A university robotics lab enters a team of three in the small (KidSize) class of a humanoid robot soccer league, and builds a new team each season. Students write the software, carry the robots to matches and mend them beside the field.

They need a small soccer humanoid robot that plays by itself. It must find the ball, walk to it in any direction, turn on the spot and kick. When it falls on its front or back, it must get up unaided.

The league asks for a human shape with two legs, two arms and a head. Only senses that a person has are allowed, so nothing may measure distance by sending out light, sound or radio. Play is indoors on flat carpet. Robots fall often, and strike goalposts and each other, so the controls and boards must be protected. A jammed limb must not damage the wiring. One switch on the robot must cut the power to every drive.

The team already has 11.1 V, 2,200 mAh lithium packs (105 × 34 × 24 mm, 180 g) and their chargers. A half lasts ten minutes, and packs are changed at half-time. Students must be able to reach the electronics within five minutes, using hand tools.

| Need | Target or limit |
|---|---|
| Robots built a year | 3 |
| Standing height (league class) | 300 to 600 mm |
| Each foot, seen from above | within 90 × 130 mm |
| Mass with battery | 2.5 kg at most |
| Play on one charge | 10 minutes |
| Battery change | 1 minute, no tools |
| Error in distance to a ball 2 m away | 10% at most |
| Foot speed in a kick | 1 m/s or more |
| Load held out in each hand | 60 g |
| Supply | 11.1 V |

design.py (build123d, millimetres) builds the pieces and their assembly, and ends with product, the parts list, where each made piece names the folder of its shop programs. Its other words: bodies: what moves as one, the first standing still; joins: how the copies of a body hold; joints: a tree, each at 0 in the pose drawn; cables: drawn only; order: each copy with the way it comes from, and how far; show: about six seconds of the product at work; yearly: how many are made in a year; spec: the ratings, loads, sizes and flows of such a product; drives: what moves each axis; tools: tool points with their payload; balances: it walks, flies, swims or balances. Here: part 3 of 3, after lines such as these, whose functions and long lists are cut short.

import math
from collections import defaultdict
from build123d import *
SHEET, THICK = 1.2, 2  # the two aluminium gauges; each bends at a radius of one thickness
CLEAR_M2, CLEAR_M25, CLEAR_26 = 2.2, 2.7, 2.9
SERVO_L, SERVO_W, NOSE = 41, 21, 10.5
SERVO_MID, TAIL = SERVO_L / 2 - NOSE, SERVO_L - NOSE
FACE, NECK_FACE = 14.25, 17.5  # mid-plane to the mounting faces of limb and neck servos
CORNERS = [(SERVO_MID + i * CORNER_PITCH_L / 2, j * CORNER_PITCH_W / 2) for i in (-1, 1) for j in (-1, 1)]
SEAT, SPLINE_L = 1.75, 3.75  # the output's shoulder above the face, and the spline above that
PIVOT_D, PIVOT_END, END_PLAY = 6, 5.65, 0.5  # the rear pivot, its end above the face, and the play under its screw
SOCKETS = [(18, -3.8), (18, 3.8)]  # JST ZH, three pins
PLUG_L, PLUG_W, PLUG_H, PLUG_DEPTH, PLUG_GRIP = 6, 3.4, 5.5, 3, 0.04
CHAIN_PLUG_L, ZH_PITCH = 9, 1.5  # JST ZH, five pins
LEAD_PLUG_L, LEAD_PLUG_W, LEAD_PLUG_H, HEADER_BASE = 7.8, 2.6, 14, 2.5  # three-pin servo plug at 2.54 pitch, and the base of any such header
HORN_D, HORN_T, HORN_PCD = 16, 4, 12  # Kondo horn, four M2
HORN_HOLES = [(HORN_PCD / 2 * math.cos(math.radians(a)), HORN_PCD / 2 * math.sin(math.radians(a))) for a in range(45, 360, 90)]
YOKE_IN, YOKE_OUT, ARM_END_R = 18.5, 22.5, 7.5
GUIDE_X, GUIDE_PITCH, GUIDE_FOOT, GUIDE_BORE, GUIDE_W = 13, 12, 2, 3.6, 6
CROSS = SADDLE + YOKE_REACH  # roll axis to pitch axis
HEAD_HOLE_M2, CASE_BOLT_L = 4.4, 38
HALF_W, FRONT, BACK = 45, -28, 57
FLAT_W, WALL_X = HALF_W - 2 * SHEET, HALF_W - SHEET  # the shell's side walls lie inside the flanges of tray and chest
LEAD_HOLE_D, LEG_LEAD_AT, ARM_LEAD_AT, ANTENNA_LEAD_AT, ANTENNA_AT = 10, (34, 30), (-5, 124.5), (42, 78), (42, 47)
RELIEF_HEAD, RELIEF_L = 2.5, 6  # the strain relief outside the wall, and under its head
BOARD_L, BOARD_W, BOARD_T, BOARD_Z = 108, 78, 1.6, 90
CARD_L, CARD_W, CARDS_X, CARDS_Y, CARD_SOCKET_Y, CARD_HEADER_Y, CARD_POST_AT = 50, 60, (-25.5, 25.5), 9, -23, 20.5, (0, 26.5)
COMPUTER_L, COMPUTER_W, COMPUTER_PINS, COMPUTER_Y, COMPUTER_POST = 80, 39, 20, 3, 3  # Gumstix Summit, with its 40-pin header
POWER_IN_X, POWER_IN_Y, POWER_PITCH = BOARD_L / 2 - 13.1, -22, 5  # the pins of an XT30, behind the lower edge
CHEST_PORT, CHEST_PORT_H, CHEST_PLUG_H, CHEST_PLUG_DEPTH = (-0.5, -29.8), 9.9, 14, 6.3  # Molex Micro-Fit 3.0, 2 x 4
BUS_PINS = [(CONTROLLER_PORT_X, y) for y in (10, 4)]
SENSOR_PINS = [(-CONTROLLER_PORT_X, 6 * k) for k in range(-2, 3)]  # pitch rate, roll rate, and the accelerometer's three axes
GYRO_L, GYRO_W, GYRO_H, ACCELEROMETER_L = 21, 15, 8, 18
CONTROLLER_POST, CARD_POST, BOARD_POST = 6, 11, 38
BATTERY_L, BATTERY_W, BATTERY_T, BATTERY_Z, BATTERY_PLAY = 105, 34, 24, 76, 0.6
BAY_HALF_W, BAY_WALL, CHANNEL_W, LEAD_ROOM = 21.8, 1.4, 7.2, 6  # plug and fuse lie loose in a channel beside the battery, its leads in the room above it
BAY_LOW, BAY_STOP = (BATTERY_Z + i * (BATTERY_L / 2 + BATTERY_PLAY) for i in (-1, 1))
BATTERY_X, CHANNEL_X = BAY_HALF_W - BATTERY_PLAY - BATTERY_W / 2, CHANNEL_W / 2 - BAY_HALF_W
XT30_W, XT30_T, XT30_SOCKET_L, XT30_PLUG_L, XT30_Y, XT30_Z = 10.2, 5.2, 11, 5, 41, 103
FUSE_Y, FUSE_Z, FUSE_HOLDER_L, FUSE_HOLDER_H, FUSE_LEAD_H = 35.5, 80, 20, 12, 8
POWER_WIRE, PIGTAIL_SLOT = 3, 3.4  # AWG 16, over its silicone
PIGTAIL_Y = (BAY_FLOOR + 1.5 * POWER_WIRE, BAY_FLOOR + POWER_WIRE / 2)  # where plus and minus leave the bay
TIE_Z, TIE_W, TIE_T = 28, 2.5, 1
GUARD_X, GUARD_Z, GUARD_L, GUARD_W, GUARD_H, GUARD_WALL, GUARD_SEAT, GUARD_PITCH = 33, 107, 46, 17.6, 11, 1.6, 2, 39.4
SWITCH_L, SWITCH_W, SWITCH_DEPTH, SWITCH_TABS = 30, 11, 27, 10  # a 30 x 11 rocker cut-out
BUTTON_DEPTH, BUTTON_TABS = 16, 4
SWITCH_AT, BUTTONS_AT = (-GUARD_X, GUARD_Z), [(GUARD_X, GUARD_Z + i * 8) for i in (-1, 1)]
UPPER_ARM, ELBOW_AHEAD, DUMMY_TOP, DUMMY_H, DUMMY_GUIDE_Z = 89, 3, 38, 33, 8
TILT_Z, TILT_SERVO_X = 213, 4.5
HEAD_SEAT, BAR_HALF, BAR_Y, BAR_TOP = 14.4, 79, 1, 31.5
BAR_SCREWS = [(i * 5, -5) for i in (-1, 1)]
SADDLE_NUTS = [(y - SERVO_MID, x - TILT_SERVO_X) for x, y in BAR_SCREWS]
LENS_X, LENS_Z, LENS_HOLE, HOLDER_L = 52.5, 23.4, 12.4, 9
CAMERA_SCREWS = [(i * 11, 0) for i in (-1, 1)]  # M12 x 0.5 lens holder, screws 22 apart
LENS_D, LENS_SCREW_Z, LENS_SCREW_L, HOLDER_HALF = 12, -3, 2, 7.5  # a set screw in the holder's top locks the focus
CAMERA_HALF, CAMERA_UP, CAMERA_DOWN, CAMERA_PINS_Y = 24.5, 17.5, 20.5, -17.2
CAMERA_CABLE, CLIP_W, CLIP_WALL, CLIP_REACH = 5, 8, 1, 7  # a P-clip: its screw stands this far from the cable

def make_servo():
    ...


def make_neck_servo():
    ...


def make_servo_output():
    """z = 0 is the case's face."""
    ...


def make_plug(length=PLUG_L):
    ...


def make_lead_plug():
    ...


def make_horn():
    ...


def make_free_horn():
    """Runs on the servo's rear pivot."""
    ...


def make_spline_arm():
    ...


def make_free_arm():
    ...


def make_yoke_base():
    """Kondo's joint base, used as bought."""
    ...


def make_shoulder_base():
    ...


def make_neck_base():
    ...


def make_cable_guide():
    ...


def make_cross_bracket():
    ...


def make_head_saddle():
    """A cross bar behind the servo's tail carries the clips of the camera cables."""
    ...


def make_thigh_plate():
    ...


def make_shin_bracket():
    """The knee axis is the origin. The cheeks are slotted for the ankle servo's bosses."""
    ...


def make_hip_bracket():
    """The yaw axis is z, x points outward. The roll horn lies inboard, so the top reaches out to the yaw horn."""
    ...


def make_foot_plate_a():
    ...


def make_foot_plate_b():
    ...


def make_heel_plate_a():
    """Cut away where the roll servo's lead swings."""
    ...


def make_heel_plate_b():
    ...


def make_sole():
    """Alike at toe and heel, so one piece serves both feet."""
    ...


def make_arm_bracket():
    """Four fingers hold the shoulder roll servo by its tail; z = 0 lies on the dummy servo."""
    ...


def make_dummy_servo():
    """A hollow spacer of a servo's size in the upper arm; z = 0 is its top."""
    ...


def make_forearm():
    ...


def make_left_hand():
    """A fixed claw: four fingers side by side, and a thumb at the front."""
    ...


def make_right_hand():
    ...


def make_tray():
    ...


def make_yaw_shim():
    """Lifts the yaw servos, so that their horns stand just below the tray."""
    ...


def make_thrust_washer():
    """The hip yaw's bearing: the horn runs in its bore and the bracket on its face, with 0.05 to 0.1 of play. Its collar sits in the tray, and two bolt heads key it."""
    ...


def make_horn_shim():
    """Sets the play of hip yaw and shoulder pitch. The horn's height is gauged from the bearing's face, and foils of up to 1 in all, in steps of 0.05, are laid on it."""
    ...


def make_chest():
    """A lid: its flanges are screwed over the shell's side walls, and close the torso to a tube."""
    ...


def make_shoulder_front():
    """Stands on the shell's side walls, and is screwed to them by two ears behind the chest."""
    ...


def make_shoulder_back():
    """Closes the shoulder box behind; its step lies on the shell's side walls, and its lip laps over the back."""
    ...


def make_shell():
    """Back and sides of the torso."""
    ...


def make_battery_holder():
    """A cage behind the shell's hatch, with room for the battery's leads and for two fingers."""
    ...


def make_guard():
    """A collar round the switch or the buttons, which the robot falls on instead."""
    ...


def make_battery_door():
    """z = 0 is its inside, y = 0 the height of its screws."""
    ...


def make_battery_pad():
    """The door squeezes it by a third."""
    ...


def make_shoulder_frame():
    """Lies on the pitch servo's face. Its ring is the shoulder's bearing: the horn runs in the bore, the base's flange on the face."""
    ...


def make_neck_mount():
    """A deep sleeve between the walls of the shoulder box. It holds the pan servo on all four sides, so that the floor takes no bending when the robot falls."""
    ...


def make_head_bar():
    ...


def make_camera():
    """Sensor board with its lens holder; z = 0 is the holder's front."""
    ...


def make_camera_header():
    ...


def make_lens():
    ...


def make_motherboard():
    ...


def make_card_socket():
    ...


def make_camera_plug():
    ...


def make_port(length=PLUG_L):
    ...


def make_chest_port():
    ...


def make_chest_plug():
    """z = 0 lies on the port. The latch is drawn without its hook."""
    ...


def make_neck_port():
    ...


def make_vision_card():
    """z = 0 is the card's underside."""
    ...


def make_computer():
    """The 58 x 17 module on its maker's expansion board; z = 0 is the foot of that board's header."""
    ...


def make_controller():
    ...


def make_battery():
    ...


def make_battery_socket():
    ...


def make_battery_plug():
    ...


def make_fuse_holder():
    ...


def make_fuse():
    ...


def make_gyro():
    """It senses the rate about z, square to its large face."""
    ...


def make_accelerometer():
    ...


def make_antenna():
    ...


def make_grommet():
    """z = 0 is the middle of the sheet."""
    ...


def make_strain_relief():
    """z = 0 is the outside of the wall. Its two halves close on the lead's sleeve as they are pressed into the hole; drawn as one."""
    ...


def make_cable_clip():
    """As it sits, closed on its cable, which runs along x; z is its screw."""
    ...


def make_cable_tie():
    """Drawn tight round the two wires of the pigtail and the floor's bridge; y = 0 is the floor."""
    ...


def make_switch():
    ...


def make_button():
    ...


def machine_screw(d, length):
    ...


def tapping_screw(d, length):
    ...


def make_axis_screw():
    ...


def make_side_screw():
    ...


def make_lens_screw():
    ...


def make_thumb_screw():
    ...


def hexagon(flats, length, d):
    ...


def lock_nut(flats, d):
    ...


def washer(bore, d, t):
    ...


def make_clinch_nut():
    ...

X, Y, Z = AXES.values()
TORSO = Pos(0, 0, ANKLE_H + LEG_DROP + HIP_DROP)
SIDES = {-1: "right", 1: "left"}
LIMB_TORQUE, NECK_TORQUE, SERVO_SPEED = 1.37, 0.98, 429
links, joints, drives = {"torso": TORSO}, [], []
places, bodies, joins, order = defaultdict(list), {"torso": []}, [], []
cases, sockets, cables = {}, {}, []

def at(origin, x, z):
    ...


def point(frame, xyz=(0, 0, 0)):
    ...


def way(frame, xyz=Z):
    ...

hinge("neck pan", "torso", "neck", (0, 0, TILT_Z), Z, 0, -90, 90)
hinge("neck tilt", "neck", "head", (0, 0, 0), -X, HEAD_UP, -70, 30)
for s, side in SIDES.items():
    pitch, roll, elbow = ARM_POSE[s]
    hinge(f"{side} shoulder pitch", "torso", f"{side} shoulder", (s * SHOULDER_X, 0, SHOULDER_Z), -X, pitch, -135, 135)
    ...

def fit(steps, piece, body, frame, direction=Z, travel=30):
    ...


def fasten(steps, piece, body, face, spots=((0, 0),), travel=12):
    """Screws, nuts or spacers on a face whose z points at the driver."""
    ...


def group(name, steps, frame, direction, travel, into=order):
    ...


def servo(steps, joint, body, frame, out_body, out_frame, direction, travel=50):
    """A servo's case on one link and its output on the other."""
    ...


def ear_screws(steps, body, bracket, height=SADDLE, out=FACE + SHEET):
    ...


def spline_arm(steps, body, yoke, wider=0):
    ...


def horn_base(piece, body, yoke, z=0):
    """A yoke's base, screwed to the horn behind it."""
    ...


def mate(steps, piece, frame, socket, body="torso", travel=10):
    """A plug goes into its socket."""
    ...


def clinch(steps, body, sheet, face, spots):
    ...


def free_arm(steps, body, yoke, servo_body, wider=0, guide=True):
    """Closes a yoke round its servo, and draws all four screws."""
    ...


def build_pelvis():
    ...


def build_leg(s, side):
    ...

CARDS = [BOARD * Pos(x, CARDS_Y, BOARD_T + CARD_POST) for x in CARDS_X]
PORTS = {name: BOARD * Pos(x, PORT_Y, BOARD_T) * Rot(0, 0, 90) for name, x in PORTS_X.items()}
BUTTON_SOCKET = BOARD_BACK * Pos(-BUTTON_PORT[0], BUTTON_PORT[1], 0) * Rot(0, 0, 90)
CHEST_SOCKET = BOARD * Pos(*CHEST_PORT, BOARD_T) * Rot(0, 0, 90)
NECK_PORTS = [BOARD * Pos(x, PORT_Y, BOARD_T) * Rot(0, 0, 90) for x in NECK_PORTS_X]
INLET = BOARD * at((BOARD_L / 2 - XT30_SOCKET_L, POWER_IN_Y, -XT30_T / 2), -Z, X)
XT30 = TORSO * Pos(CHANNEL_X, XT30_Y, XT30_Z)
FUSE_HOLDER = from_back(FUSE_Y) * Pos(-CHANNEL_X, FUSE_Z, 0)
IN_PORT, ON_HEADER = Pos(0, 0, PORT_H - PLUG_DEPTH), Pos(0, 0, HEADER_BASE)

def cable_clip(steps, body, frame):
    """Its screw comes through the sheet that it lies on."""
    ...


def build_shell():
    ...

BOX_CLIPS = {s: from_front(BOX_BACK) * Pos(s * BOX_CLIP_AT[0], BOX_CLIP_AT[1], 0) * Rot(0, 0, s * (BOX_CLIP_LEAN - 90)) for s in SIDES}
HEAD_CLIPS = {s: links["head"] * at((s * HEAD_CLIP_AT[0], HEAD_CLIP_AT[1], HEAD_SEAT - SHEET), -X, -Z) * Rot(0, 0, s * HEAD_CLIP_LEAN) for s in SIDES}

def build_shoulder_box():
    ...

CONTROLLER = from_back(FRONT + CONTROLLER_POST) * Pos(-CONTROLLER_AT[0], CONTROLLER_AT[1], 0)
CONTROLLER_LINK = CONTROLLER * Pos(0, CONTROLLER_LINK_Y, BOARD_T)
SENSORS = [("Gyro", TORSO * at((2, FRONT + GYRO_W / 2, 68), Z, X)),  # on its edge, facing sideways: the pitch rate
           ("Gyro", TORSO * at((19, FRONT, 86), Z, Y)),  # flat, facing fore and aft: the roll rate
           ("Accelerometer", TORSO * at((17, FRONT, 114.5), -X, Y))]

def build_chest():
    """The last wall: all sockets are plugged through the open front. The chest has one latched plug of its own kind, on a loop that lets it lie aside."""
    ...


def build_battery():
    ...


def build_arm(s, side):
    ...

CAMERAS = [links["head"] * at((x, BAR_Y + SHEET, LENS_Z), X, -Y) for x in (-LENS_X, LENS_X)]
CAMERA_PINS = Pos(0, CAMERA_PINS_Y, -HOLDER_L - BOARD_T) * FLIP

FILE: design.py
def build_head():
    steps, head, wider = [], links["head"], NECK_FACE - FACE
    yoke = links["neck"] * at((TILT_SERVO_X, 0, 0), -Z, -X)
    seat = head * at((TILT_SERVO_X, SERVO_MID, HEAD_SEAT), Y, -Z)
    clinch(steps, "head", fit(steps, "Head saddle", "head", seat), seat * Pos(0, 0, SHEET), SADDLE_NUTS)
    servo(steps, "neck tilt", "head", head * at((TILT_SERVO_X, 0, 0), Y, -X), "neck", yoke, Y)
    ear_screws(steps, "head", seat, HEAD_SEAT, NECK_FACE + SHEET)
    fit(steps, "Head bar", "head", head)
    fasten(steps, "Screw M2.5x4", "head", head * Pos(0, 0, HEAD_SEAT + SHEET), BAR_SCREWS)
    horn_base("Neck base", "neck", yoke, TILT_SERVO_X)
    spline_arm(order, "neck", yoke, wider)
    group("head", steps, yoke, -Z, 12)
    order[-1] = {"put": order[-1]["put"], "path": [[6, 0, 0], [0, 0, 40]]}
    free_arm(order, "neck", yoke, "head", wider, guide=False)
    for frame in CAMERAS:
        camera = fit(order, "Camera", "head", frame, -Z)
        joins.append([fit(order, "Camera header", "head", frame * Pos(0, CAMERA_PINS_Y, -HOLDER_L)), camera, "solder"])
        fasten(order, "Screw M2x5", "head", frame * Pos(0, 0, SHEET), CAMERA_SCREWS)
        fit(order, "Lens", "head", frame)
        fasten(order, "Lens screw", "head", frame * at((0, LENS_D / 2 + LENS_SCREW_L, LENS_SCREW_Z), X, Y))
        mate(order, "Camera plug", frame * CAMERA_PINS * ON_HEADER, camera, "head")
    for frame in HEAD_CLIPS.values():
        cable_clip(order, "head", frame)


build_pelvis()
for s, side in SIDES.items():
    build_leg(s, side)
build_shell()
build_shoulder_box()
for s, side in SIDES.items():
    build_arm(s, side)
build_head()
build_chest()
build_battery()


# ---------------------------------------------------------------- cables
def stop(body, xyz, heading=None, frame=None):
    """A point that a cable passes, in a link's coordinates or those of a frame on it."""
    frame = frame or links[body]
    return body, Vector(point(frame, xyz)), heading and Vector(way(frame, Vector(heading).normalized()))


def back(end):
    """The same point, arrived at instead of left."""
    return end[0], end[1], -end[2]


def plug(joint, number, heading=(0, 0, -1)):
    body, frame, _ = cases[joint]
    return stop(body, (*SOCKETS[number], PLUG_DEPTH - PLUG_H - FACE), heading, frame)


def stations(stops, side=None):
    """Each stop with the cable's heading and its sideways direction there. Where a stop has no heading, it halves the angle between its neighbours."""
    laid = []
    for k, (body, here, heading) in enumerate(stops):
        before, after = stops[max(k - 1, 0)][1], stops[min(k + 1, len(stops) - 1)][1]
        heading = (heading or sum(leg.normalized() for leg in (here - before, after - here) if leg.length)).normalized()
        if not laid:
            side = side or heading.cross(stops[-1][1] - here + 0.1 * X).normalized()
        elif laid[-1][2].cross(heading).length > 0.01:  # the row turns with the cable
            side = side.rotate(Axis((0, 0, 0), laid[-1][2].cross(heading)), laid[-1][2].get_angle(heading))
        laid.append((body, here, heading, side))
    return laid


def wire(d, finish, laid, beside=0, over=0):
    """One wire, so many diameters off the middle of its bundle."""
    through = [[body, [round(v, 2) for v in here + (side * beside + heading.cross(side) * over) * d], [round(v, 3) for v in heading]] for body, here, heading, side in laid]
    cables.append({"d": d, "finish": finish, "through": through})


def cable(d, finishes, *stops):
    """Wires side by side, one of each finish."""
    laid = stations(stops)
    for n, finish in enumerate(finishes):
        wire(d, finish, laid, n - (len(finishes) - 1) / 2)


BLACK, RED, WHITE = "#202022 plastic", "#c8352b plastic", "white plastic"
LEAD_WIRE = 0.9  # AWG 26


def lead(*stops, wires=3):
    """Signal, supply and ground."""
    cable(LEAD_WIRE, [BLACK] * wires, *stops)


def chain(trunk, into, past, out, onward):
    """Five wires for two servos. From the trunk three go into the first servo, and a supply pair goes past it; the signal comes out of its spare socket, and goes onward with that pair."""
    laid = stations([*trunk, *past, *onward])
    fork, rest = laid[len(trunk) - 1], laid[-len(onward):]
    first = laid[:len(trunk) - 1] + stations([fork[:3], *into], fork[3])
    for beside in (-1, 0, 1):
        wire(LEAD_WIRE, BLACK, first, beside, -0.4)
    for beside in (-0.5, 0.5):
        wire(LEAD_WIRE, BLACK, laid, beside, 0.5)
    wire(LEAD_WIRE, BLACK, stations([*out, rest[0][:3]])[:-1] + rest, 0, -0.4)


def inside(*points):
    return [stop("torso", p) for p in points]


def port(frame):
    """The wires' end of a plug in one of the ports."""
    return stop("torso", (0, 0, PLUG_H), Z, frame * IN_PORT)


def header(frame, heading=(0, 0, 1), body="torso"):
    """The wires' end of a plug on a pin header."""
    return stop(body, (0, 0, LEAD_PLUG_H), heading, frame * ON_HEADER)


def from_port(name, *lane):
    """A chain leaves its port, and takes its own lane in front of the row."""
    return [port(PORTS[name]), *inside(*lane)]

def wire_leg(s, side):
    hip, thigh, shin, ankle = (f"{side} {link}" for link in ("hip", "thigh", "shin", "ankle"))
    via = lambda body, x, y, z, heading=None: stop(body, (s * x, y, z), heading)
    guide = lambda body, x, z, lane=0: [via(body, x + YOKE_OUT + GUIDE_BORE / 2, lane * GUIDE_W / 4, z + dz, -Z) for dz in (4, -4)]
    tray = lambda dx, dy: [via("torso", LEG_LEAD_AT[0] + dx, LEG_LEAD_AT[1] + dy, z, -Z) for z in (4, -3)]
    a, b = (0, 1) if s > 0 else (1, 0)
    if s > 0:
        to_yaw, into_yaw, past_yaw = from_port("left hip", (-29, 1.5, 60), (-19, -0.5, 50), (-3, -2, 47)), (8, -3.8, 43), ((13, -1, 42), (18.5, 5, 37))
        down = [from_port("left ankle", (-33, 4.5, 49), (-30, 9.5, 38.5), (-24, 15.5, 33), (-12, 18, 28), (20, 20.5, 25.5), (33, 30, 15)),
                from_port("left thigh", (-34, 1, 54), (-34, 6, 40), (-30.5, 14, 32), (-24, 16.5, 27), (-12, 17, 23.5), (20, 17.5, 22), (33, 26.5, 13))]
    else:
        to_yaw, into_yaw, past_yaw = from_port("right hip", (-31, -0.5, 73.5), (-25.5, -5, 58)), (-15, -4, 43.5), ((-20.5, -2, 44), (-18.5, 5, 37))
        down = [from_port("right ankle", (-38, 2.5, 63), (-38, 6.5, 49), (-37, 11.5, 37), (-35.5, 18.5, 22), (-35, 29.5, 11.5)),
                from_port("right thigh", (-39, 0, 67), (-40.5, 3, 50.5), (-40.5, 11.5, 39), (-39.5, 16.5, 25), (-37.5, 25, 13.5))]
    chain(to_yaw, [*inside(into_yaw), back(plug(f"{side} hip yaw", a))], inside(*past_yaw), [plug(f"{side} hip yaw", b), via("torso", 14.5, 8, 38.5, Y)],
          [via("torso", 18, 13.2, 32), via("torso", 22, 13, 19), via("torso", 29.5, 25, 11), *tray(-1.8, 0), via("torso", 32, 37, -16), via(hip, 19, 39, 2), via(hip, 18, 28, -3.8), back(plug(f"{side} hip roll", a))])
    chain([*down[1], *tray(0.9, -1.6), via("torso", 36, 38, -16), via(hip, 26, 37, -2), via(hip, 34.5, 11.5, -8), *guide(hip, SERVO_MID, GUIDE_X - CROSS, -1), via(thigh, 26.5, -1.5, 2), via(thigh, 33, -2, -8)],
          [via(thigh, 27, 3, -17), back(plug(f"{side} hip pitch", a))], [via(thigh, 31.5, -5.5, -22)], [plug(f"{side} hip pitch", b), via(thigh, 25, -4, -23)],
          [via(thigh, 29, -10, -37), via(thigh, 23.5, -14.5, -47), back(plug(f"{side} knee", a))])
    chain([*down[0], *tray(0.9, 1.6), via("torso", 38, 42, -16), via(hip, 28, 41.5, -2), via(hip, 36.5, 14.5, -9), *guide(hip, SERVO_MID, GUIDE_X - CROSS, 1),
           via(thigh, 27, 3, 0), via(thigh, 25, 9, -16), via(thigh, 25, 6, -36), via(thigh, 34, 1, -46), via(thigh, 30, 0, -57), *guide(shin, 0, -GUIDE_X), via(shin, 26, -4, -29)],
          [via(shin, 28, -11, -41), via(shin, 23, -13.5, -47), back(plug(f"{side} ankle pitch", a))], [via(shin, 31.5, -3, -39)], [plug(f"{side} ankle pitch", b), via(shin, 26, -4, -41)],
          [via(shin, 33.5, -1, -48), via(shin, 29, 0, -58), *guide(ankle, 0, -GUIDE_X), via(ankle, 25, 7, -25), via(ankle, 21, 21, -28), via(ankle, 12, 26, -32), back(plug(f"{side} ankle roll", b))])


def wire_arm(s, side):
    shoulder, upper = f"{side} shoulder", f"{side} upper arm"
    via = lambda body, x, y, z, heading=None: stop(body, (s * x, y, z), heading and (s * heading[0], *heading[1:]))
    low, high = (0, 1) if s > 0 else (1, 0)
    pitch = [via("torso", 16.5, 15.5, 150.5), via("torso", 13, 17.5, 156), back(plug(f"{side} shoulder pitch", low, (0, -s, -1)))]
    if s > 0:  # the first of these crosses the chest; the second is gripped in the wall, and has a loop of 130 for the whole swing
        lead(*from_port("left shoulder", (-35.5, 3.5, 104), (-40, 2, 113.5), (-40, 4, 135), (-41.5, -3.5, 144.5), (-47, -13, 146), (-53, -23, 143), (-43, -33, 139), (0, -31, 139), (43, -33, 141), (51, -22, 146),
                        (42.5, -10.5, 150), (29.5, -2, 150), (20.5, 10, 148)), *pitch)
        start = [*from_port("left arm", (-28, 1, 121), (-18.5, -2, 134), (0, -2, 139.5), (23.5, -1.5, 142.5), (32.5, -4.5, 139)), via("torso", 33.5, -5, 130, (0, 0, -1)),
                 *(via("torso", WALL_X + dx, *ARM_LEAD_AT, (1, 0, 0)) for dx in (-RELIEF_L, RELIEF_HEAD)), *inside((51, 3, 126), (52, 28, 125), (54, 45, 132), (55, 29, 140), (54, 4, 135)), via(shoulder, -24, YOKE_OUT + 6, 6)]
    else:
        lead(*from_port("right shoulder", (-29.5, 4, 109), (-23.5, 6, 118.5), (-22.5, 12, 132.5), (-19.5, 15, 144.5)), *pitch)
        start = [*from_port("right arm", (-29.5, 3.5, 114), (-23.5, 3, 122.5), (-23, 7.5, 135.5), (-17.5, 9.5, 145.5)), *(via("torso", 15, 10, z, (0, 0, 1)) for z in (154, 174)),
                 *inside((-19, 12, 180), (-30, 17, 181), (-42, 30, 181), (-51, 52, 177), (-53, 52, 165)), via(shoulder, -24, YOKE_OUT + 7, 0)]
    behind, beside = YOKE_OUT + GUIDE_BORE / 2, SERVO_W / 2 + GUIDE_BORE / 2
    chain([*start, *(via(shoulder, dx - GUIDE_X, behind, 0, (1, 0, 0)) for dx in (-4, 4)), via(upper, 1, 30, -2)],
          [via(upper, -1, 33, -12), via(upper, -3.8, 25, -18), back(plug(f"{side} shoulder roll", low))], [via(upper, 8, 29, -12)], [plug(f"{side} shoulder roll", high), via(upper, 9, 22, -18)],
          [via(upper, 15, 13, -21), via(upper, 13, 2, -29), *(via(upper, beside, 0, dz - DUMMY_TOP - DUMMY_GUIDE_Z, (0, 0, -1)) for dz in (4, -4)),
           via(upper, 16, 4, -61), via(upper, 25, 12, -75), via(upper, 23, 15, -84), back(plug(f"{side} elbow", high))])


def through_clip(body, frame, way_x):
    return [stop(body, (end * way_x * CLIP_W / 2, CLIP_REACH, CAMERA_CABLE / 2 + CLIP_WALL), way_x * X, frame) for end in (-1, 1)]


def wire_head():
    pan, tilt = (stop(cases[joint][0], (-NOSE - 1.5, 0, 3.5 - NECK_FACE), -X, cases[joint][1]) for joint in ("neck pan", "neck tilt"))
    cable(1.1, [WHITE, RED, BLACK], (*pan[:2], Vector(0, -0.8, -0.6)), stop("torso", (-1.5, -13.7, 143), -Z), *inside((-5, -12, 132.5), (-17.5, -9.5, 125.5), (-29.5, -6.5, 123.5)), back(header(NECK_PORTS[0])))
    cable(1.1, [WHITE, RED, BLACK], tilt, stop("head", (18, -18, 0.5)), stop("neck", (18, -24, -7)), stop("neck", (13, -34, -22)), *inside((7, -24, 182)), *(stop("torso", (3, -13.7, z), -Z) for z in (174, 143)),
          *inside((-3, -8.5, 133), (-17.5, -8.5, 130), (-29, -6.5, 129)), back(header(NECK_PORTS[1])))
    ways = [inside((20, -19, 122), (2, -20, 133), (-22, -10, 141), (-33, 5, 146), (-36, 24, 148), (-33, 38, 155)),
            inside((30, -22, 79), (31, -24, 108), (28, -18, 132), (30, -4, 145), (35, 24, 148), (33, 38, 155))]
    loops = [[(-11, 40, 185), (3, 36, 191), (33, 30, 197), (49, 37, 210), (50, 48, 224), (40, 59, 231), (24, 64, 229), (3, 57, 217)],  # 185 between the clips, for pan and tilt together; inside the guards' rims
             [(4, 45, 187), (-20, 51, 189), (-39, 58, 194), (-50, 63, 208), (-50, 63, 225), (-39, 60, 237), (-24, 56, 238), (-1, 51, 221)]]
    carried = 2 * ["torso"] + 4 * ["neck"] + 2 * ["head"]
    for camera, card, s, heading, to_box, loop in zip(CAMERAS, CARDS, SIDES, ((-0.5, -0.8, 1), (-0.8, 0, 1)), ways, loops):  # 32 wires of AWG 30 in a braided sleeve, fanned out at each plug
        cable(CAMERA_CABLE, [BLACK], header(card * Pos(0, CARD_HEADER_Y, BOARD_T), heading), *to_box, *through_clip("torso", BOX_CLIPS[s], -s), *(stop(body, p, frame=TORSO) for body, p in zip(carried, loop)),
              *through_clip("head", HEAD_CLIPS[s], -s), back(header(camera * CAMERA_PINS, (-s, 0, 0.8), "head")))


def wire_torso():
    top, pole = BATTERY_Z + BATTERY_L / 2, lambda k: stop("torso", (SWITCH_AT[0], BACK + SHEET - SWITCH_DEPTH, SWITCH_AT[1] + k * SWITCH_TABS / 2), (0, -1, -1))
    inlet = lambda k: back(stop("torso", (0, -k * POWER_PITCH / 2, XT30_SOCKET_L + XT30_PLUG_L), Z, INLET))
    socket = lambda k: stop("torso", (0, k * POWER_PITCH / 2, 0), -Z, XT30)
    fuse = lambda end: stop("torso", (0, end * FUSE_HOLDER_L / 2, FUSE_LEAD_H), end * Y, FUSE_HOLDER)
    channel = lambda y, z: stop("torso", (CHANNEL_X, y, z), -Z)
    tied = lambda y: [channel(y, z) for z in (TIE_Z + 4, BAY_LOW - BAY_WALL)]
    bend_r, apex = 3 * POWER_WIRE, top + 4.8
    for finish, k in ((RED, 1), (BLACK, -1)):  # the battery's own leads, laid over its end
        y = XT30_Y + k * POWER_PITCH / 2
        cable(POWER_WIRE, [finish], stop("torso", (BATTERY_X, y, top), (-1, 0, 0.9)), stop("torso", (CHANNEL_X + bend_r, y, apex), -X), channel(y, apex - bend_r), channel(y, XT30_Z + XT30_SOCKET_L + XT30_PLUG_L))
    cable(POWER_WIRE, [RED], socket(1), back(fuse(1)))
    cable(POWER_WIRE, [RED], fuse(-1), *tied(PIGTAIL_Y[0]), stop("torso", (-29, 40, 10.5), -X), stop("torso", (-40, 38, 22), Z), *inside((-40, 32, 55), (-37, 25, 84)), back(pole(-1)))
    cable(POWER_WIRE, [RED], pole(1), *inside((-30, 24.5, 98), (-28, 28, 70), (-28, 35, 44)), stop("torso", (-28, 39.5, 24), -Z), stop("torso", (-26, 30.5, 15), -Y), stop("torso", (POWER_IN_Y - POWER_PITCH / 2, 21.6, 24), Z), inlet(1))
    cable(POWER_WIRE, [BLACK], socket(-1), channel(PIGTAIL_Y[1], FUSE_Z + FUSE_HOLDER_L / 2), *tied(PIGTAIL_Y[1]), *inside((-12, 33.5, 7), (-6.5, 24.5, 3.5), (-7.5, 16.5, 9.5)), inlet(-1))
    ends = [*(header(CONTROLLER * Pos(x, y, BOARD_T)) for x, y in BUS_PINS), port(CONTROLLER_LINK)]
    loops = [inside((-35, -9.5, 84.5), (-38, -10.5, 53), (-26, -11.5, 44), (-15, -11.5, 54), (-20, -9, 80.5), (-21, -4, 103), (-26, 0, 116)),
             inside((-31.5, -10, 84.5), (-36, -13.5, 53), (-24, -14.5, 43.5), (-13, -14.5, 54), (-24, -10.5, 80.5), (-24.5, -3.5, 98), (-27.5, 0.5, 108.5)),
             inside((-28, -7, 83), (-33, -16.5, 53), (-22, -18.5, 44), (-10.5, -16.5, 53.5), (-16, -5.5, 77), (-17.5, -7, 86))]
    for k, (end, loop, wires) in enumerate(zip(ends, loops, (3, 2, 3))):  # from the chest's plug: left bus with the supply, right bus, serial link
        lead(stop("torso", (4 * k - 4, 0, CHEST_PORT_H + CHEST_PLUG_H - CHEST_PLUG_DEPTH), Z, CHEST_SOCKET), *loop, back(end), wires=wires)
    tab = lambda k, side: stop("torso", (BUTTONS_AT[k][0] + side * BUTTON_TABS / 2, BACK + SHEET - BUTTON_DEPTH, BUTTONS_AT[k][1]), Y)
    for pin, finish, end in ((-1, RED, tab(0, 1)), (0, BLACK, tab(0, -1)), (1, RED, tab(1, 1))):  # one wire in each contact
        start = stop("torso", (pin * ZH_PITCH, 0, PLUG_H), Z, BUTTON_SOCKET * IN_PORT)
        cable(LEAD_WIRE, [finish], start, *inside((28 + pin * ZH_PITCH, 32, 51), (31 + pin * ZH_PITCH, 34, 70)), ("torso", end[1] - Vector(0, 8 + pin, 8), None), end)
    cable(LEAD_WIRE, [BLACK], back(tab(0, -1)), stop("torso", (GUARD_X - BUTTON_TABS / 2, 35, GUARD_Z), Z), tab(1, -1))  # the ground goes on from button to button
    (_, pitch), (_, roll), (_, accelerometer) = SENSORS
    starts = [[stop("torso", (GYRO_L / 2, 0, GYRO_H / 2), X, pitch), *inside((4, -14, 92))], [stop("torso", (GYRO_L / 2, 0, GYRO_H / 2), X, roll), *inside((14, -22, 102), (4.5, -14, 102.5))],
              *([stop("torso", (ACCELEROMETER_L / 2, 5 * k, 3), X, accelerometer), *inside((3, -19, 114.5 + 6 * k))] for k in (-1, 0, 1))]
    for start, (x, y) in zip(starts, SENSOR_PINS):
        pins = CONTROLLER * Pos(x, y, BOARD_T) * ON_HEADER
        lead(*start, stop("torso", (-8, 0, LEAD_PLUG_H), Z, pins), stop("torso", (-4, 0, LEAD_PLUG_H + 4), X, pins), stop("torso", (0, 0, LEAD_PLUG_H), -Z, pins))
    y, z = ANTENNA_LEAD_AT
    cable(1.2, [BLACK], stop("torso", (WALL_X + 1, y, ANTENNA_AT[1] + 15), X + Z), stop("torso", (WALL_X + 3, y, z - 3.5), Z), stop("torso", (WALL_X - 1.5, y, z + 1), -X), *inside((34, 38, 76)),
          stop("torso", (COMPUTER_Y + 22, BACK - BOARD_POST + COMPUTER_POST + BOARD_T + 4, BOARD_Z + 20), (-0.6, -1, 0.5)))


for s, side in SIDES.items():
    wire_leg(s, side)
    wire_arm(s, side)
wire_head()
wire_torso()


def copies(piece, shape):
    return [frame * shape for frame in places[piece]]


if __name__ == "__main__":
    assembly = Compound(children=[
        *copies("Tray", make_tray()),  # Tray
        *copies("Chest", make_chest()),  # Chest
        *copies("Shell", make_shell()),  # Shell
        *copies("Shoulder front", make_shoulder_front()),  # Shoulder front
        *copies("Shoulder back", make_shoulder_back()),  # Shoulder back
        *copies("Battery door", make_battery_door()),  # Battery door
        *copies("Battery holder", make_battery_holder()),  # Battery holder
        *copies("Guard", make_guard()),  # Guard
        *copies("Battery pad", make_battery_pad()),  # Battery pad
        *copies("Shoulder frame", make_shoulder_frame()),  # Shoulder frame
        *copies("Neck mount", make_neck_mount()),  # Neck mount
        *copies("Yaw shim", make_yaw_shim()),  # Yaw shim
        *copies("Thrust washer", make_thrust_washer()),  # Thrust washer
        *copies("Horn shim", make_horn_shim()),  # Horn shim
        *copies("Hip bracket", make_hip_bracket()),  # Hip bracket
        *copies("Cross bracket", make_cross_bracket()),  # Cross bracket
        *copies("Thigh plate", make_thigh_plate()),  # Thigh plate
        *copies("Shin bracket", make_shin_bracket()),  # Shin bracket
        *copies("Foot plate A", make_foot_plate_a()),  # Foot plate A
        *copies("Foot plate B", make_foot_plate_b()),  # Foot plate B
        *copies("Heel plate A", make_heel_plate_a()),  # Heel plate A
        *copies("Heel plate B", make_heel_plate_b()),  # Heel plate B
        *copies("Sole", make_sole()),  # Sole
        *copies("Horn", make_horn()),  # Horn
        *copies("Free horn", make_free_horn()),  # Free horn
        *copies("Yoke base", make_yoke_base()),  # Yoke base
        *copies("Shoulder base", make_shoulder_base()),  # Shoulder base
        *copies("Neck base", make_neck_base()),  # Neck base
        *copies("Spline arm", make_spline_arm()),  # Spline arm
        *copies("Free arm", make_free_arm()),  # Free arm
        *copies("Cable guide", make_cable_guide()),  # Cable guide
        *copies("Arm bracket", make_arm_bracket()),  # Arm bracket
        *copies("Dummy servo", make_dummy_servo()),  # Dummy servo
        *copies("Forearm", make_forearm()),  # Forearm
        *copies("Left hand", make_left_hand()),  # Left hand
        *copies("Right hand", make_right_hand()),  # Right hand
        *copies("Head saddle", make_head_saddle()),  # Head saddle
        *copies("Head bar", make_head_bar()),  # Head bar
        *copies("Motherboard", make_motherboard()),  # Motherboard
        *copies("Servo", make_servo()),  # Servo
        *copies("Servo output", make_servo_output()),  # Servo output
        *copies("Neck servo", make_neck_servo()),  # Neck servo
        *copies("Neck servo output", make_servo_output()),  # Neck servo output
        *copies("Plug", make_plug()),  # Plug
        *copies("Chain plug", make_plug(CHAIN_PLUG_L)),  # Chain plug
        *copies("Chest plug", make_chest_plug()),  # Chest plug
        *copies("Lead plug", make_lead_plug()),  # Lead plug
        *copies("Camera plug", make_camera_plug()),  # Camera plug
        *copies("Port", make_port()),  # Port
        *copies("Chain port", make_port(CHAIN_PLUG_L)),  # Chain port
        *copies("Chest port", make_chest_port()),  # Chest port
        *copies("Neck port", make_neck_port()),  # Neck port
        *copies("Supply socket", make_battery_socket()),  # Supply socket
        *copies("Camera", make_camera()),  # Camera
        *copies("Camera header", make_camera_header()),  # Camera header
        *copies("Lens", make_lens()),  # Lens
        *copies("Card socket", make_card_socket()),  # Card socket
        *copies("Vision card", make_vision_card()),  # Vision card
        *copies("Computer", make_computer()),  # Computer
        *copies("Controller", make_controller()),  # Controller
        *copies("Gyro", make_gyro()),  # Gyro
        *copies("Accelerometer", make_accelerometer()),  # Accelerometer
        *copies("Battery", make_battery()),  # Battery
        *copies("Battery plug", make_battery_plug()),  # Battery plug
        *copies("Battery socket", make_battery_socket()),  # Battery socket
        *copies("Fuse holder", make_fuse_holder()),  # Fuse holder
        *copies("Fuse", make_fuse()),  # Fuse
        *copies("Grommet", make_grommet()),  # Grommet
        *copies("Strain relief", make_strain_relief()),  # Strain relief
        *copies("Cable clip", make_cable_clip()),  # Cable clip
        *copies("Cable tie", make_cable_tie()),  # Cable tie
        *copies("Switch", make_switch()),  # Switch
        *copies("Button", make_button()),  # Button
        *copies("Button nut", hexagon(10, 1.8, 7)),  # Button nut
        *copies("Antenna", make_antenna()),  # Antenna
        *copies("Controller spacer", hexagon(4.5, CONTROLLER_POST, 2.5)),  # Controller spacer
        *copies("Card spacer", hexagon(4.5, CARD_POST, 2.5)),  # Card spacer
        *copies("Board spacer", hexagon(4.5, BOARD_POST, 2.5)),  # Board spacer
        *copies("Computer spacer", washer(CLEAR_M2, 4.5, COMPUTER_POST)),  # Computer spacer
        *copies("Side screw", make_side_screw()),  # Side screw
        *copies("Lens screw", make_lens_screw()),  # Lens screw
        *copies("Thumb screw", make_thumb_screw()),  # Thumb screw
        *copies("Axis screw", make_axis_screw()),  # Axis screw
        *copies("Screw M2x5", machine_screw(2, 5)),  # Screw M2x5
        *copies("Screw M2x6", machine_screw(2, 6)),  # Screw M2x6
        *copies("Screw M2x8", machine_screw(2, 8)),  # Screw M2x8
        *copies("Screw M2x10", machine_screw(2, 10)),  # Screw M2x10
        *copies("Case bolt", machine_screw(2, CASE_BOLT_L)),  # Case bolt
        *copies("Screw M2.5x4", machine_screw(2.5, 4)),  # Screw M2.5x4
        *copies("Screw M2.5x5", machine_screw(2.5, 5)),  # Screw M2.5x5
        *copies("Screw M2.5x8", machine_screw(2.5, 8)),  # Screw M2.5x8
        *copies("Screw M2.5x10", machine_screw(2.5, 10)),  # Screw M2.5x10
        *copies("Tapping screw 2x6", tapping_screw(2, 6)),  # Tapping screw 2x6
        *copies("Tapping screw 2x8", tapping_screw(2, 8)),  # Tapping screw 2x8
        *copies("Tapping screw 2.6x8", tapping_screw(2.6, 8)),  # Tapping screw 2.6x8
        *copies("Lock nut M2", lock_nut(4, 2)),  # Lock nut M2
        *copies("Lock nut M2.5", lock_nut(5, 2.5)),  # Lock nut M2.5
        *copies("Washer M2", washer(CLEAR_M2, 5, 0.3)),  # Washer M2
        *copies("Washer M2.5", washer(CLEAR_M25, 6, 0.5)),  # Washer M2.5
        *copies("Clinch nut", make_clinch_nut()),  # Clinch nut
    ])


# ---------------------------------------------------------------- product
def made(names, material, finish):
    return {name: {"folder": name.lower().replace(" ", "_"), "material": material, "finish": finish} for name in names}


def bought(name, material, finish, grams, threads=()):
    return {"bought": name, "material": material, "finish": finish, "grams": grams, **({"threads": list(threads)} if threads else {})}


def thread(d, pitch, z0, z1, spot=(0, 0), male=False):
    return {"male": male, "d": d, "pitch": pitch, "from": [*spot, z0], "to": [*spot, z1]}


def case_threads(face):
    return [*(thread(2, 0.4, face, -face, spot) for spot in CORNERS), thread(3, 0.5, -face - PIVOT_END, 8 - face - PIVOT_END)]


def spacer(length, grams):
    return bought(f"hexagon spacer M2.5 x {length}", "aluminium 6061-T6", "aluminium", grams, [thread(2.5, 0.45, 0, length)])


LIMB_SERVO = "Kondo KRS-2552HV serial servo, 9 to 12 V, 1.37 N m"
NECK_SERVO = "Kondo KRS-788HV servo, 9 to 12 V, 0.98 N m"
OUTPUT_THREAD = [thread(3, 0.5, SEAT + SPLINE_L, SEAT + SPLINE_L - 8)]
HORN_THREADS = [thread(2, 0.4, HORN_T, 0, spot) for spot in HORN_HOLES]
LENS_SCREW_THREAD = {"male": False, "d": 2, "pitch": 0.4, "from": [0, HOLDER_HALF, LENS_SCREW_Z], "to": [0, LENS_D / 2, LENS_SCREW_Z]}
CASE_BLACK = "#1e1e20 plastic"

product = {
    "name": "Soccer humanoid",
    "yearly": 3,  # one team a season
    "pieces": {
        **made(["Tray", "Chest", "Shell", "Shoulder front", "Shoulder back", "Battery door", "Hip bracket", "Cross bracket", "Thigh plate", "Shin bracket", "Foot plate A", "Foot plate B",
                "Heel plate A", "Heel plate B", "Arm bracket", "Head saddle", "Head bar"], "aluminium 5052-H32", "black anodised"),
        **made(["Battery holder", "Guard", "Shoulder frame", "Neck mount", "Sole", "Shoulder base", "Neck base", "Cable guide", "Dummy servo",
                "Forearm", "Left hand", "Right hand"], "PA12", "#2a2a2b plastic"),
        **made(["Yaw shim", "Thrust washer"], "acetal (POM)", "black plastic"),
        **made(["Horn shim"], "stainless steel 304", "steel"),
        **made(["Battery pad"], "foam", "black rubber"),
        **made(["Motherboard"], "FR4", "black plastic"),
        "Servo": bought(LIMB_SERVO, "PA6-GF30", CASE_BLACK, 39, case_threads(FACE)),
        "Servo output": bought(LIMB_SERVO, "steel", "steel", 3, OUTPUT_THREAD),
        "Neck servo": bought(NECK_SERVO, "PA6-GF30", CASE_BLACK, 45, case_threads(NECK_FACE)),
        "Neck servo output": bought(NECK_SERVO, "steel", "steel", 3, OUTPUT_THREAD),
        "Horn": bought("Kondo aluminium servo horn for the 6 mm spline, 4 x M2", "aluminium 6061-T6", "black anodised", 1.8, HORN_THREADS),
        "Free horn": bought("Kondo free horn for the KRS-2500 rear pivot, 4 x M2", "acetal (POM)", "black plastic", 0.9, HORN_THREADS),
        "Spline arm": bought("Kondo servo arm 2500A, upper, splined", "PA6-GF30", "#2a2a2b plastic", 3.6),
        "Free arm": bought("Kondo servo arm 2500A, bottom", "PA6-GF30", "#2a2a2b plastic", 3.6),
        "Yoke base": bought("Kondo joint base 2500A", "PA6-GF30", "#2a2a2b plastic", 4.2),
        "Plug": bought("JST ZHR-3 plug of a servo lead, AWG 26, 2 A", "PA6", "white plastic", 0.1),
        "Port": bought("JST B3B-ZR header, 2 A", "PA6", "white plastic", 0.15),
        "Chain plug": bought("JST ZHR-5 plug, AWG 26, 2 A a contact", "PA6", "white plastic", 0.15),
        "Chain port": bought("JST B5B-ZR header, 2 A a contact", "PA6", "white plastic", 0.25),
        "Chest plug": bought("Molex Micro-Fit 3.0 plug 43025-0800, 2 x 4, keyed and latched, 5 A", "PA6", "black plastic", 1.5),
        "Chest port": bought("Molex Micro-Fit 3.0 header 43045-0812, 2 x 4, 5 A", "PA6", "black plastic", 1.5),
        "Lead plug": bought("keyed three-pin servo plug, 2.54 mm, 3 A", "PA6", "black plastic", 0.4),
        "Neck port": bought("shrouded and keyed three-pin header, 2.54 mm, 3 A", "PA6", "black plastic", 0.4),
        "Camera plug": bought("2 x 16 crimp socket housing with a keying pin, 2.54 mm", "PBT-GF30", "black plastic", 3),
        "Camera": bought("640 x 480 camera board with M12 lens holder, 3.3 V", "FR4", "#232325 plastic", 10,
                         [thread(LENS_D, 0.5, 0, -7), *(thread(2, 0.4, 0, -6, spot) for spot in CAMERA_SCREWS), LENS_SCREW_THREAD]),
        "Camera header": bought("2 x 16 pin header, 2.54 mm", "brass", "#c9c4b0 plastic", 1),
        "Lens": bought("M12 x 0.5 lens, 90 degrees", "glass", "#101014 plastic", 4, [thread(12, 0.5, 0, -6, male=True)]),
        "Card socket": bought("2 x 16 pin socket, 2.54 mm", "PBT-GF30", "black plastic", 2),
        "Vision card": bought("Surveyor SRV-1 Blackfin card, 3.3 V 0.5 W", "FR4", "#b3202a plastic", 20),
        "Computer": bought("Gumstix Overo Air on a Gumstix Summit expansion board, 5 V 1.2 W", "FR4", "#1f6b3a plastic", 22),
        "Controller": bought("Kondo RCB-4HV servo controller, 9 to 12 V", "FR4", "#1f6b3a plastic", 12),
        "Gyro": bought("Kondo KRG-3 single-axis gyro module, 5 V", "ABS", "black plastic", 5),
        "Accelerometer": bought("Kondo RAS-3 three-axis accelerometer module, 5 V", "FR4", "#1f6b3a plastic", 3),
        "Battery": bought("lithium battery pack 11.1 V 2200 mAh with protection board and thermistor", "PVC", "#2450a0 plastic", 180),
        "Battery plug": bought("XT30U-F plug, 15 A, 30 A peak", "PA6", "#e0b020 plastic", 1),
        "Battery socket": bought("XT30U-M socket, 15 A, 30 A peak", "PA6", "#e0b020 plastic", 0.8),
        "Supply socket": bought("XT30PW-M board socket, 15 A, 30 A peak", "PA6", "#e0b020 plastic", 1.2),
        "Fuse holder": bought("in-line holder for a mini blade fuse, 20 A", "PA6", "black plastic", 3),
        "Fuse": bought("mini blade fuse 15 A 32 V", "PA6", "#2a70c0 plastic", 0.6),
        "Grommet": bought("grommet for a 10 mm hole in 1.2 mm sheet", "rubber", "black rubber", 0.3),
        "Strain relief": bought("snap-in strain relief bush for a 3 mm lead and a 10 mm hole", "PA6", "black plastic", 0.5),
        "Cable clip": bought("nylon P-clip 4.8 mm", "PA6", "black plastic", 0.4),
        "Cable tie": bought("nylon cable tie 2.5 x 100", "PA6", "black plastic", 0.1),
        "Switch": bought("snap-in rocker switch for a 30 x 11 cut-out, 20 A at 14 V DC", "PA6", "black plastic", 8),
        "Button": bought("momentary push button with M7 x 0.75 bush, 0.5 A", "PA6", "black plastic", 2, [thread(7, 0.75, 3, -SHEET, male=True)]),
        "Button nut": bought("panel nut M7 x 0.75", "brass", "nickel", 0.6, [thread(7, 0.75, 0, 1.8)]),
        "Antenna": bought("2.4 GHz on-metal patch antenna, self-adhesive", "FR4", "black plastic", 2),
        "Controller spacer": spacer(CONTROLLER_POST, 0.2),
        "Card spacer": spacer(CARD_POST, 0.4),
        "Board spacer": spacer(BOARD_POST, 1.3),
        "Computer spacer": bought(f"nylon spacer 4.5 x {COMPUTER_POST} for M2", "PA6", "white plastic", 0.05),
        "Side screw": bought("low-head screw M2.5x4", "steel", "blackened steel", 0.3, [thread(2.5, 0.45, 0, -4, male=True)]),
        "Lens screw": {"bought": f"ISO4026 M2x{LENS_SCREW_L}", "finish": "blackened steel"},
        "Thumb screw": bought("knurled thumb screw M2.5x4", "stainless steel 303", "steel", 2, [thread(2.5, 0.45, 0, -4, male=True)]),
        "Axis screw": bought("low-head horn screw M3x6 with a nylon locking patch", "steel", "zinc steel", 0.6, [thread(3, 0.5, 0, -6, male=True)]),
        **{name: {"bought": name.replace("Screw", "ISO7045"), "finish": "zinc steel"} for name in places if name.startswith("Screw")},
        **{name: {"bought": name.replace("Tapping screw", "TAPPING")} for name in places if name.startswith("Tapping")},
        "Case bolt": bought(f"pan-head machine screw M2 x {CASE_BOLT_L}", "steel", "zinc steel", 0.9, [thread(2, 0.4, 0, -CASE_BOLT_L, male=True)]),
        **{f"Lock nut {size}": {"bought": f"ISO10511 {size}", "finish": "zinc steel"} for size in ("M2", "M2.5")},
        **{f"Washer {size}": {"bought": f"ISO7089 {size}"} for size in ("M2", "M2.5")},
        "Clinch nut": {"bought": "CLINCH M2.5"},
    },
    "bodies": bodies,
    "joins": joins,
    "joints": joints,
    "drives": drives,
    "balances": True,
    "tools": [{"on": f"{side.capitalize()} hand-1", "at": point(links[f"{side} forearm"], (0, 0, -88)), "payload_kg": 0.06} for side in SIDES.values()],
    # Rails: 11.1 V from the battery through its XT30 plug, the 15 A blade fuse and the 20 A main switch, which is the stop, to the motherboard, in AWG 16.
    #   A limb servo takes 0.7 A at its rated torque and about 1.4 A at stall: all twenty and the logic take 15 A at the most in use, and 28 A if all jam, which blows the fuse.
    #   On the motherboard each of the twenty servos has a slow 2 A one-shot fuse of its own. A 1 A fuse feeds the controller, and another the logic: 5 V 1 A for the computer
    #   and the serial inverter; from that 3.3 V 0.3 A for the vision cards and cameras and 1.8 V for the computer's signals; 5 V from the controller for its sensors.
    # Limb servos: driver and potentiometer lie in each case. Five chains a side leave the motherboard: hip yaw and roll; hip pitch and knee; ankle pitch and roll; shoulder pitch;
    #   shoulder roll and elbow. Only the signal goes on from servo to servo. Each has its own supply pair, so no fuse, contact or wire of 2 A carries more than one stall, 1.4 A.
    # Controller: one latched eight-pin plug, which fits no other port, brings its supply and the serial link to the computer, and takes its signal to the left and right chains.
    # Neck servos: their own leads to the motherboard's neck ports, pulsed by the first vision card.
    # Cameras: a 32-wire cable each to its card, which its socket feeds; clipped to the shoulder box and to the head. Buttons: the computer's inputs.
    # Gyros, pitch and roll: a lead each to the controller's analogue ports 1 and 2. Accelerometer: a lead for each axis, to ports 3 to 5.
    "cables": cables,
    "order": order,

    "show": [
        {"move": {"neck pan": 60, "left elbow": 40, "left shoulder roll": -8}, "seconds": 0.7},
        {"move": {"neck pan": -60, "neck tilt": -30, "left elbow": -20, "left shoulder roll": 15}, "seconds": 0.8},
        {"move": {"neck pan": -15, "neck tilt": -60, "left shoulder pitch": -145, "left shoulder roll": -22, "left elbow": 0, "right shoulder pitch": 35, "right shoulder roll": 12,
                  "left hip yaw": 20, "left hip roll": 8, "left hip pitch": 45, "left knee": 80, "left ankle pitch": 35, "left ankle roll": 8}, "seconds": 0.9},
        {"move": {"left hip yaw": 0, "left hip roll": 0, "left hip pitch": 0, "left knee": 0, "left ankle pitch": 0, "left ankle roll": 0, "right shoulder pitch": 0}, "seconds": 0.6},
        {"move": {"right hip yaw": 15, "right hip roll": 6, "right hip pitch": -15, "right knee": 45, "right ankle pitch": 60, "right ankle roll": 6,
                  "right shoulder pitch": 50, "right shoulder roll": 30, "right elbow": 45}, "seconds": 0.8},
        {"move": {"right hip pitch": 40, "right knee": 80, "right ankle pitch": 40}, "seconds": 0.3},
        {"move": {"right hip yaw": 0, "right hip pitch": 70, "right knee": 10, "right ankle pitch": -20, "right shoulder pitch": -45, "right elbow": 0, "left shoulder pitch": -70,
                  "neck pan": 0, "neck tilt": -10}, "seconds": 0.4},
        {"move": {"right hip pitch": 35, "right knee": 60, "right ankle pitch": 25}, "seconds": 0.5},
        {"move": {joint["name"]: 0 for joint in joints}, "seconds": 1},
    ],
    "spec": {
        "grams": 1850,
        "volts": 11.1,
        "loads": [{"joint": f"right {joint}", "newton_metres": LIMB_TORQUE} for joint in ("hip roll", "hip pitch", "knee", "ankle pitch", "ankle roll", "shoulder roll")],  # stall
    },
}
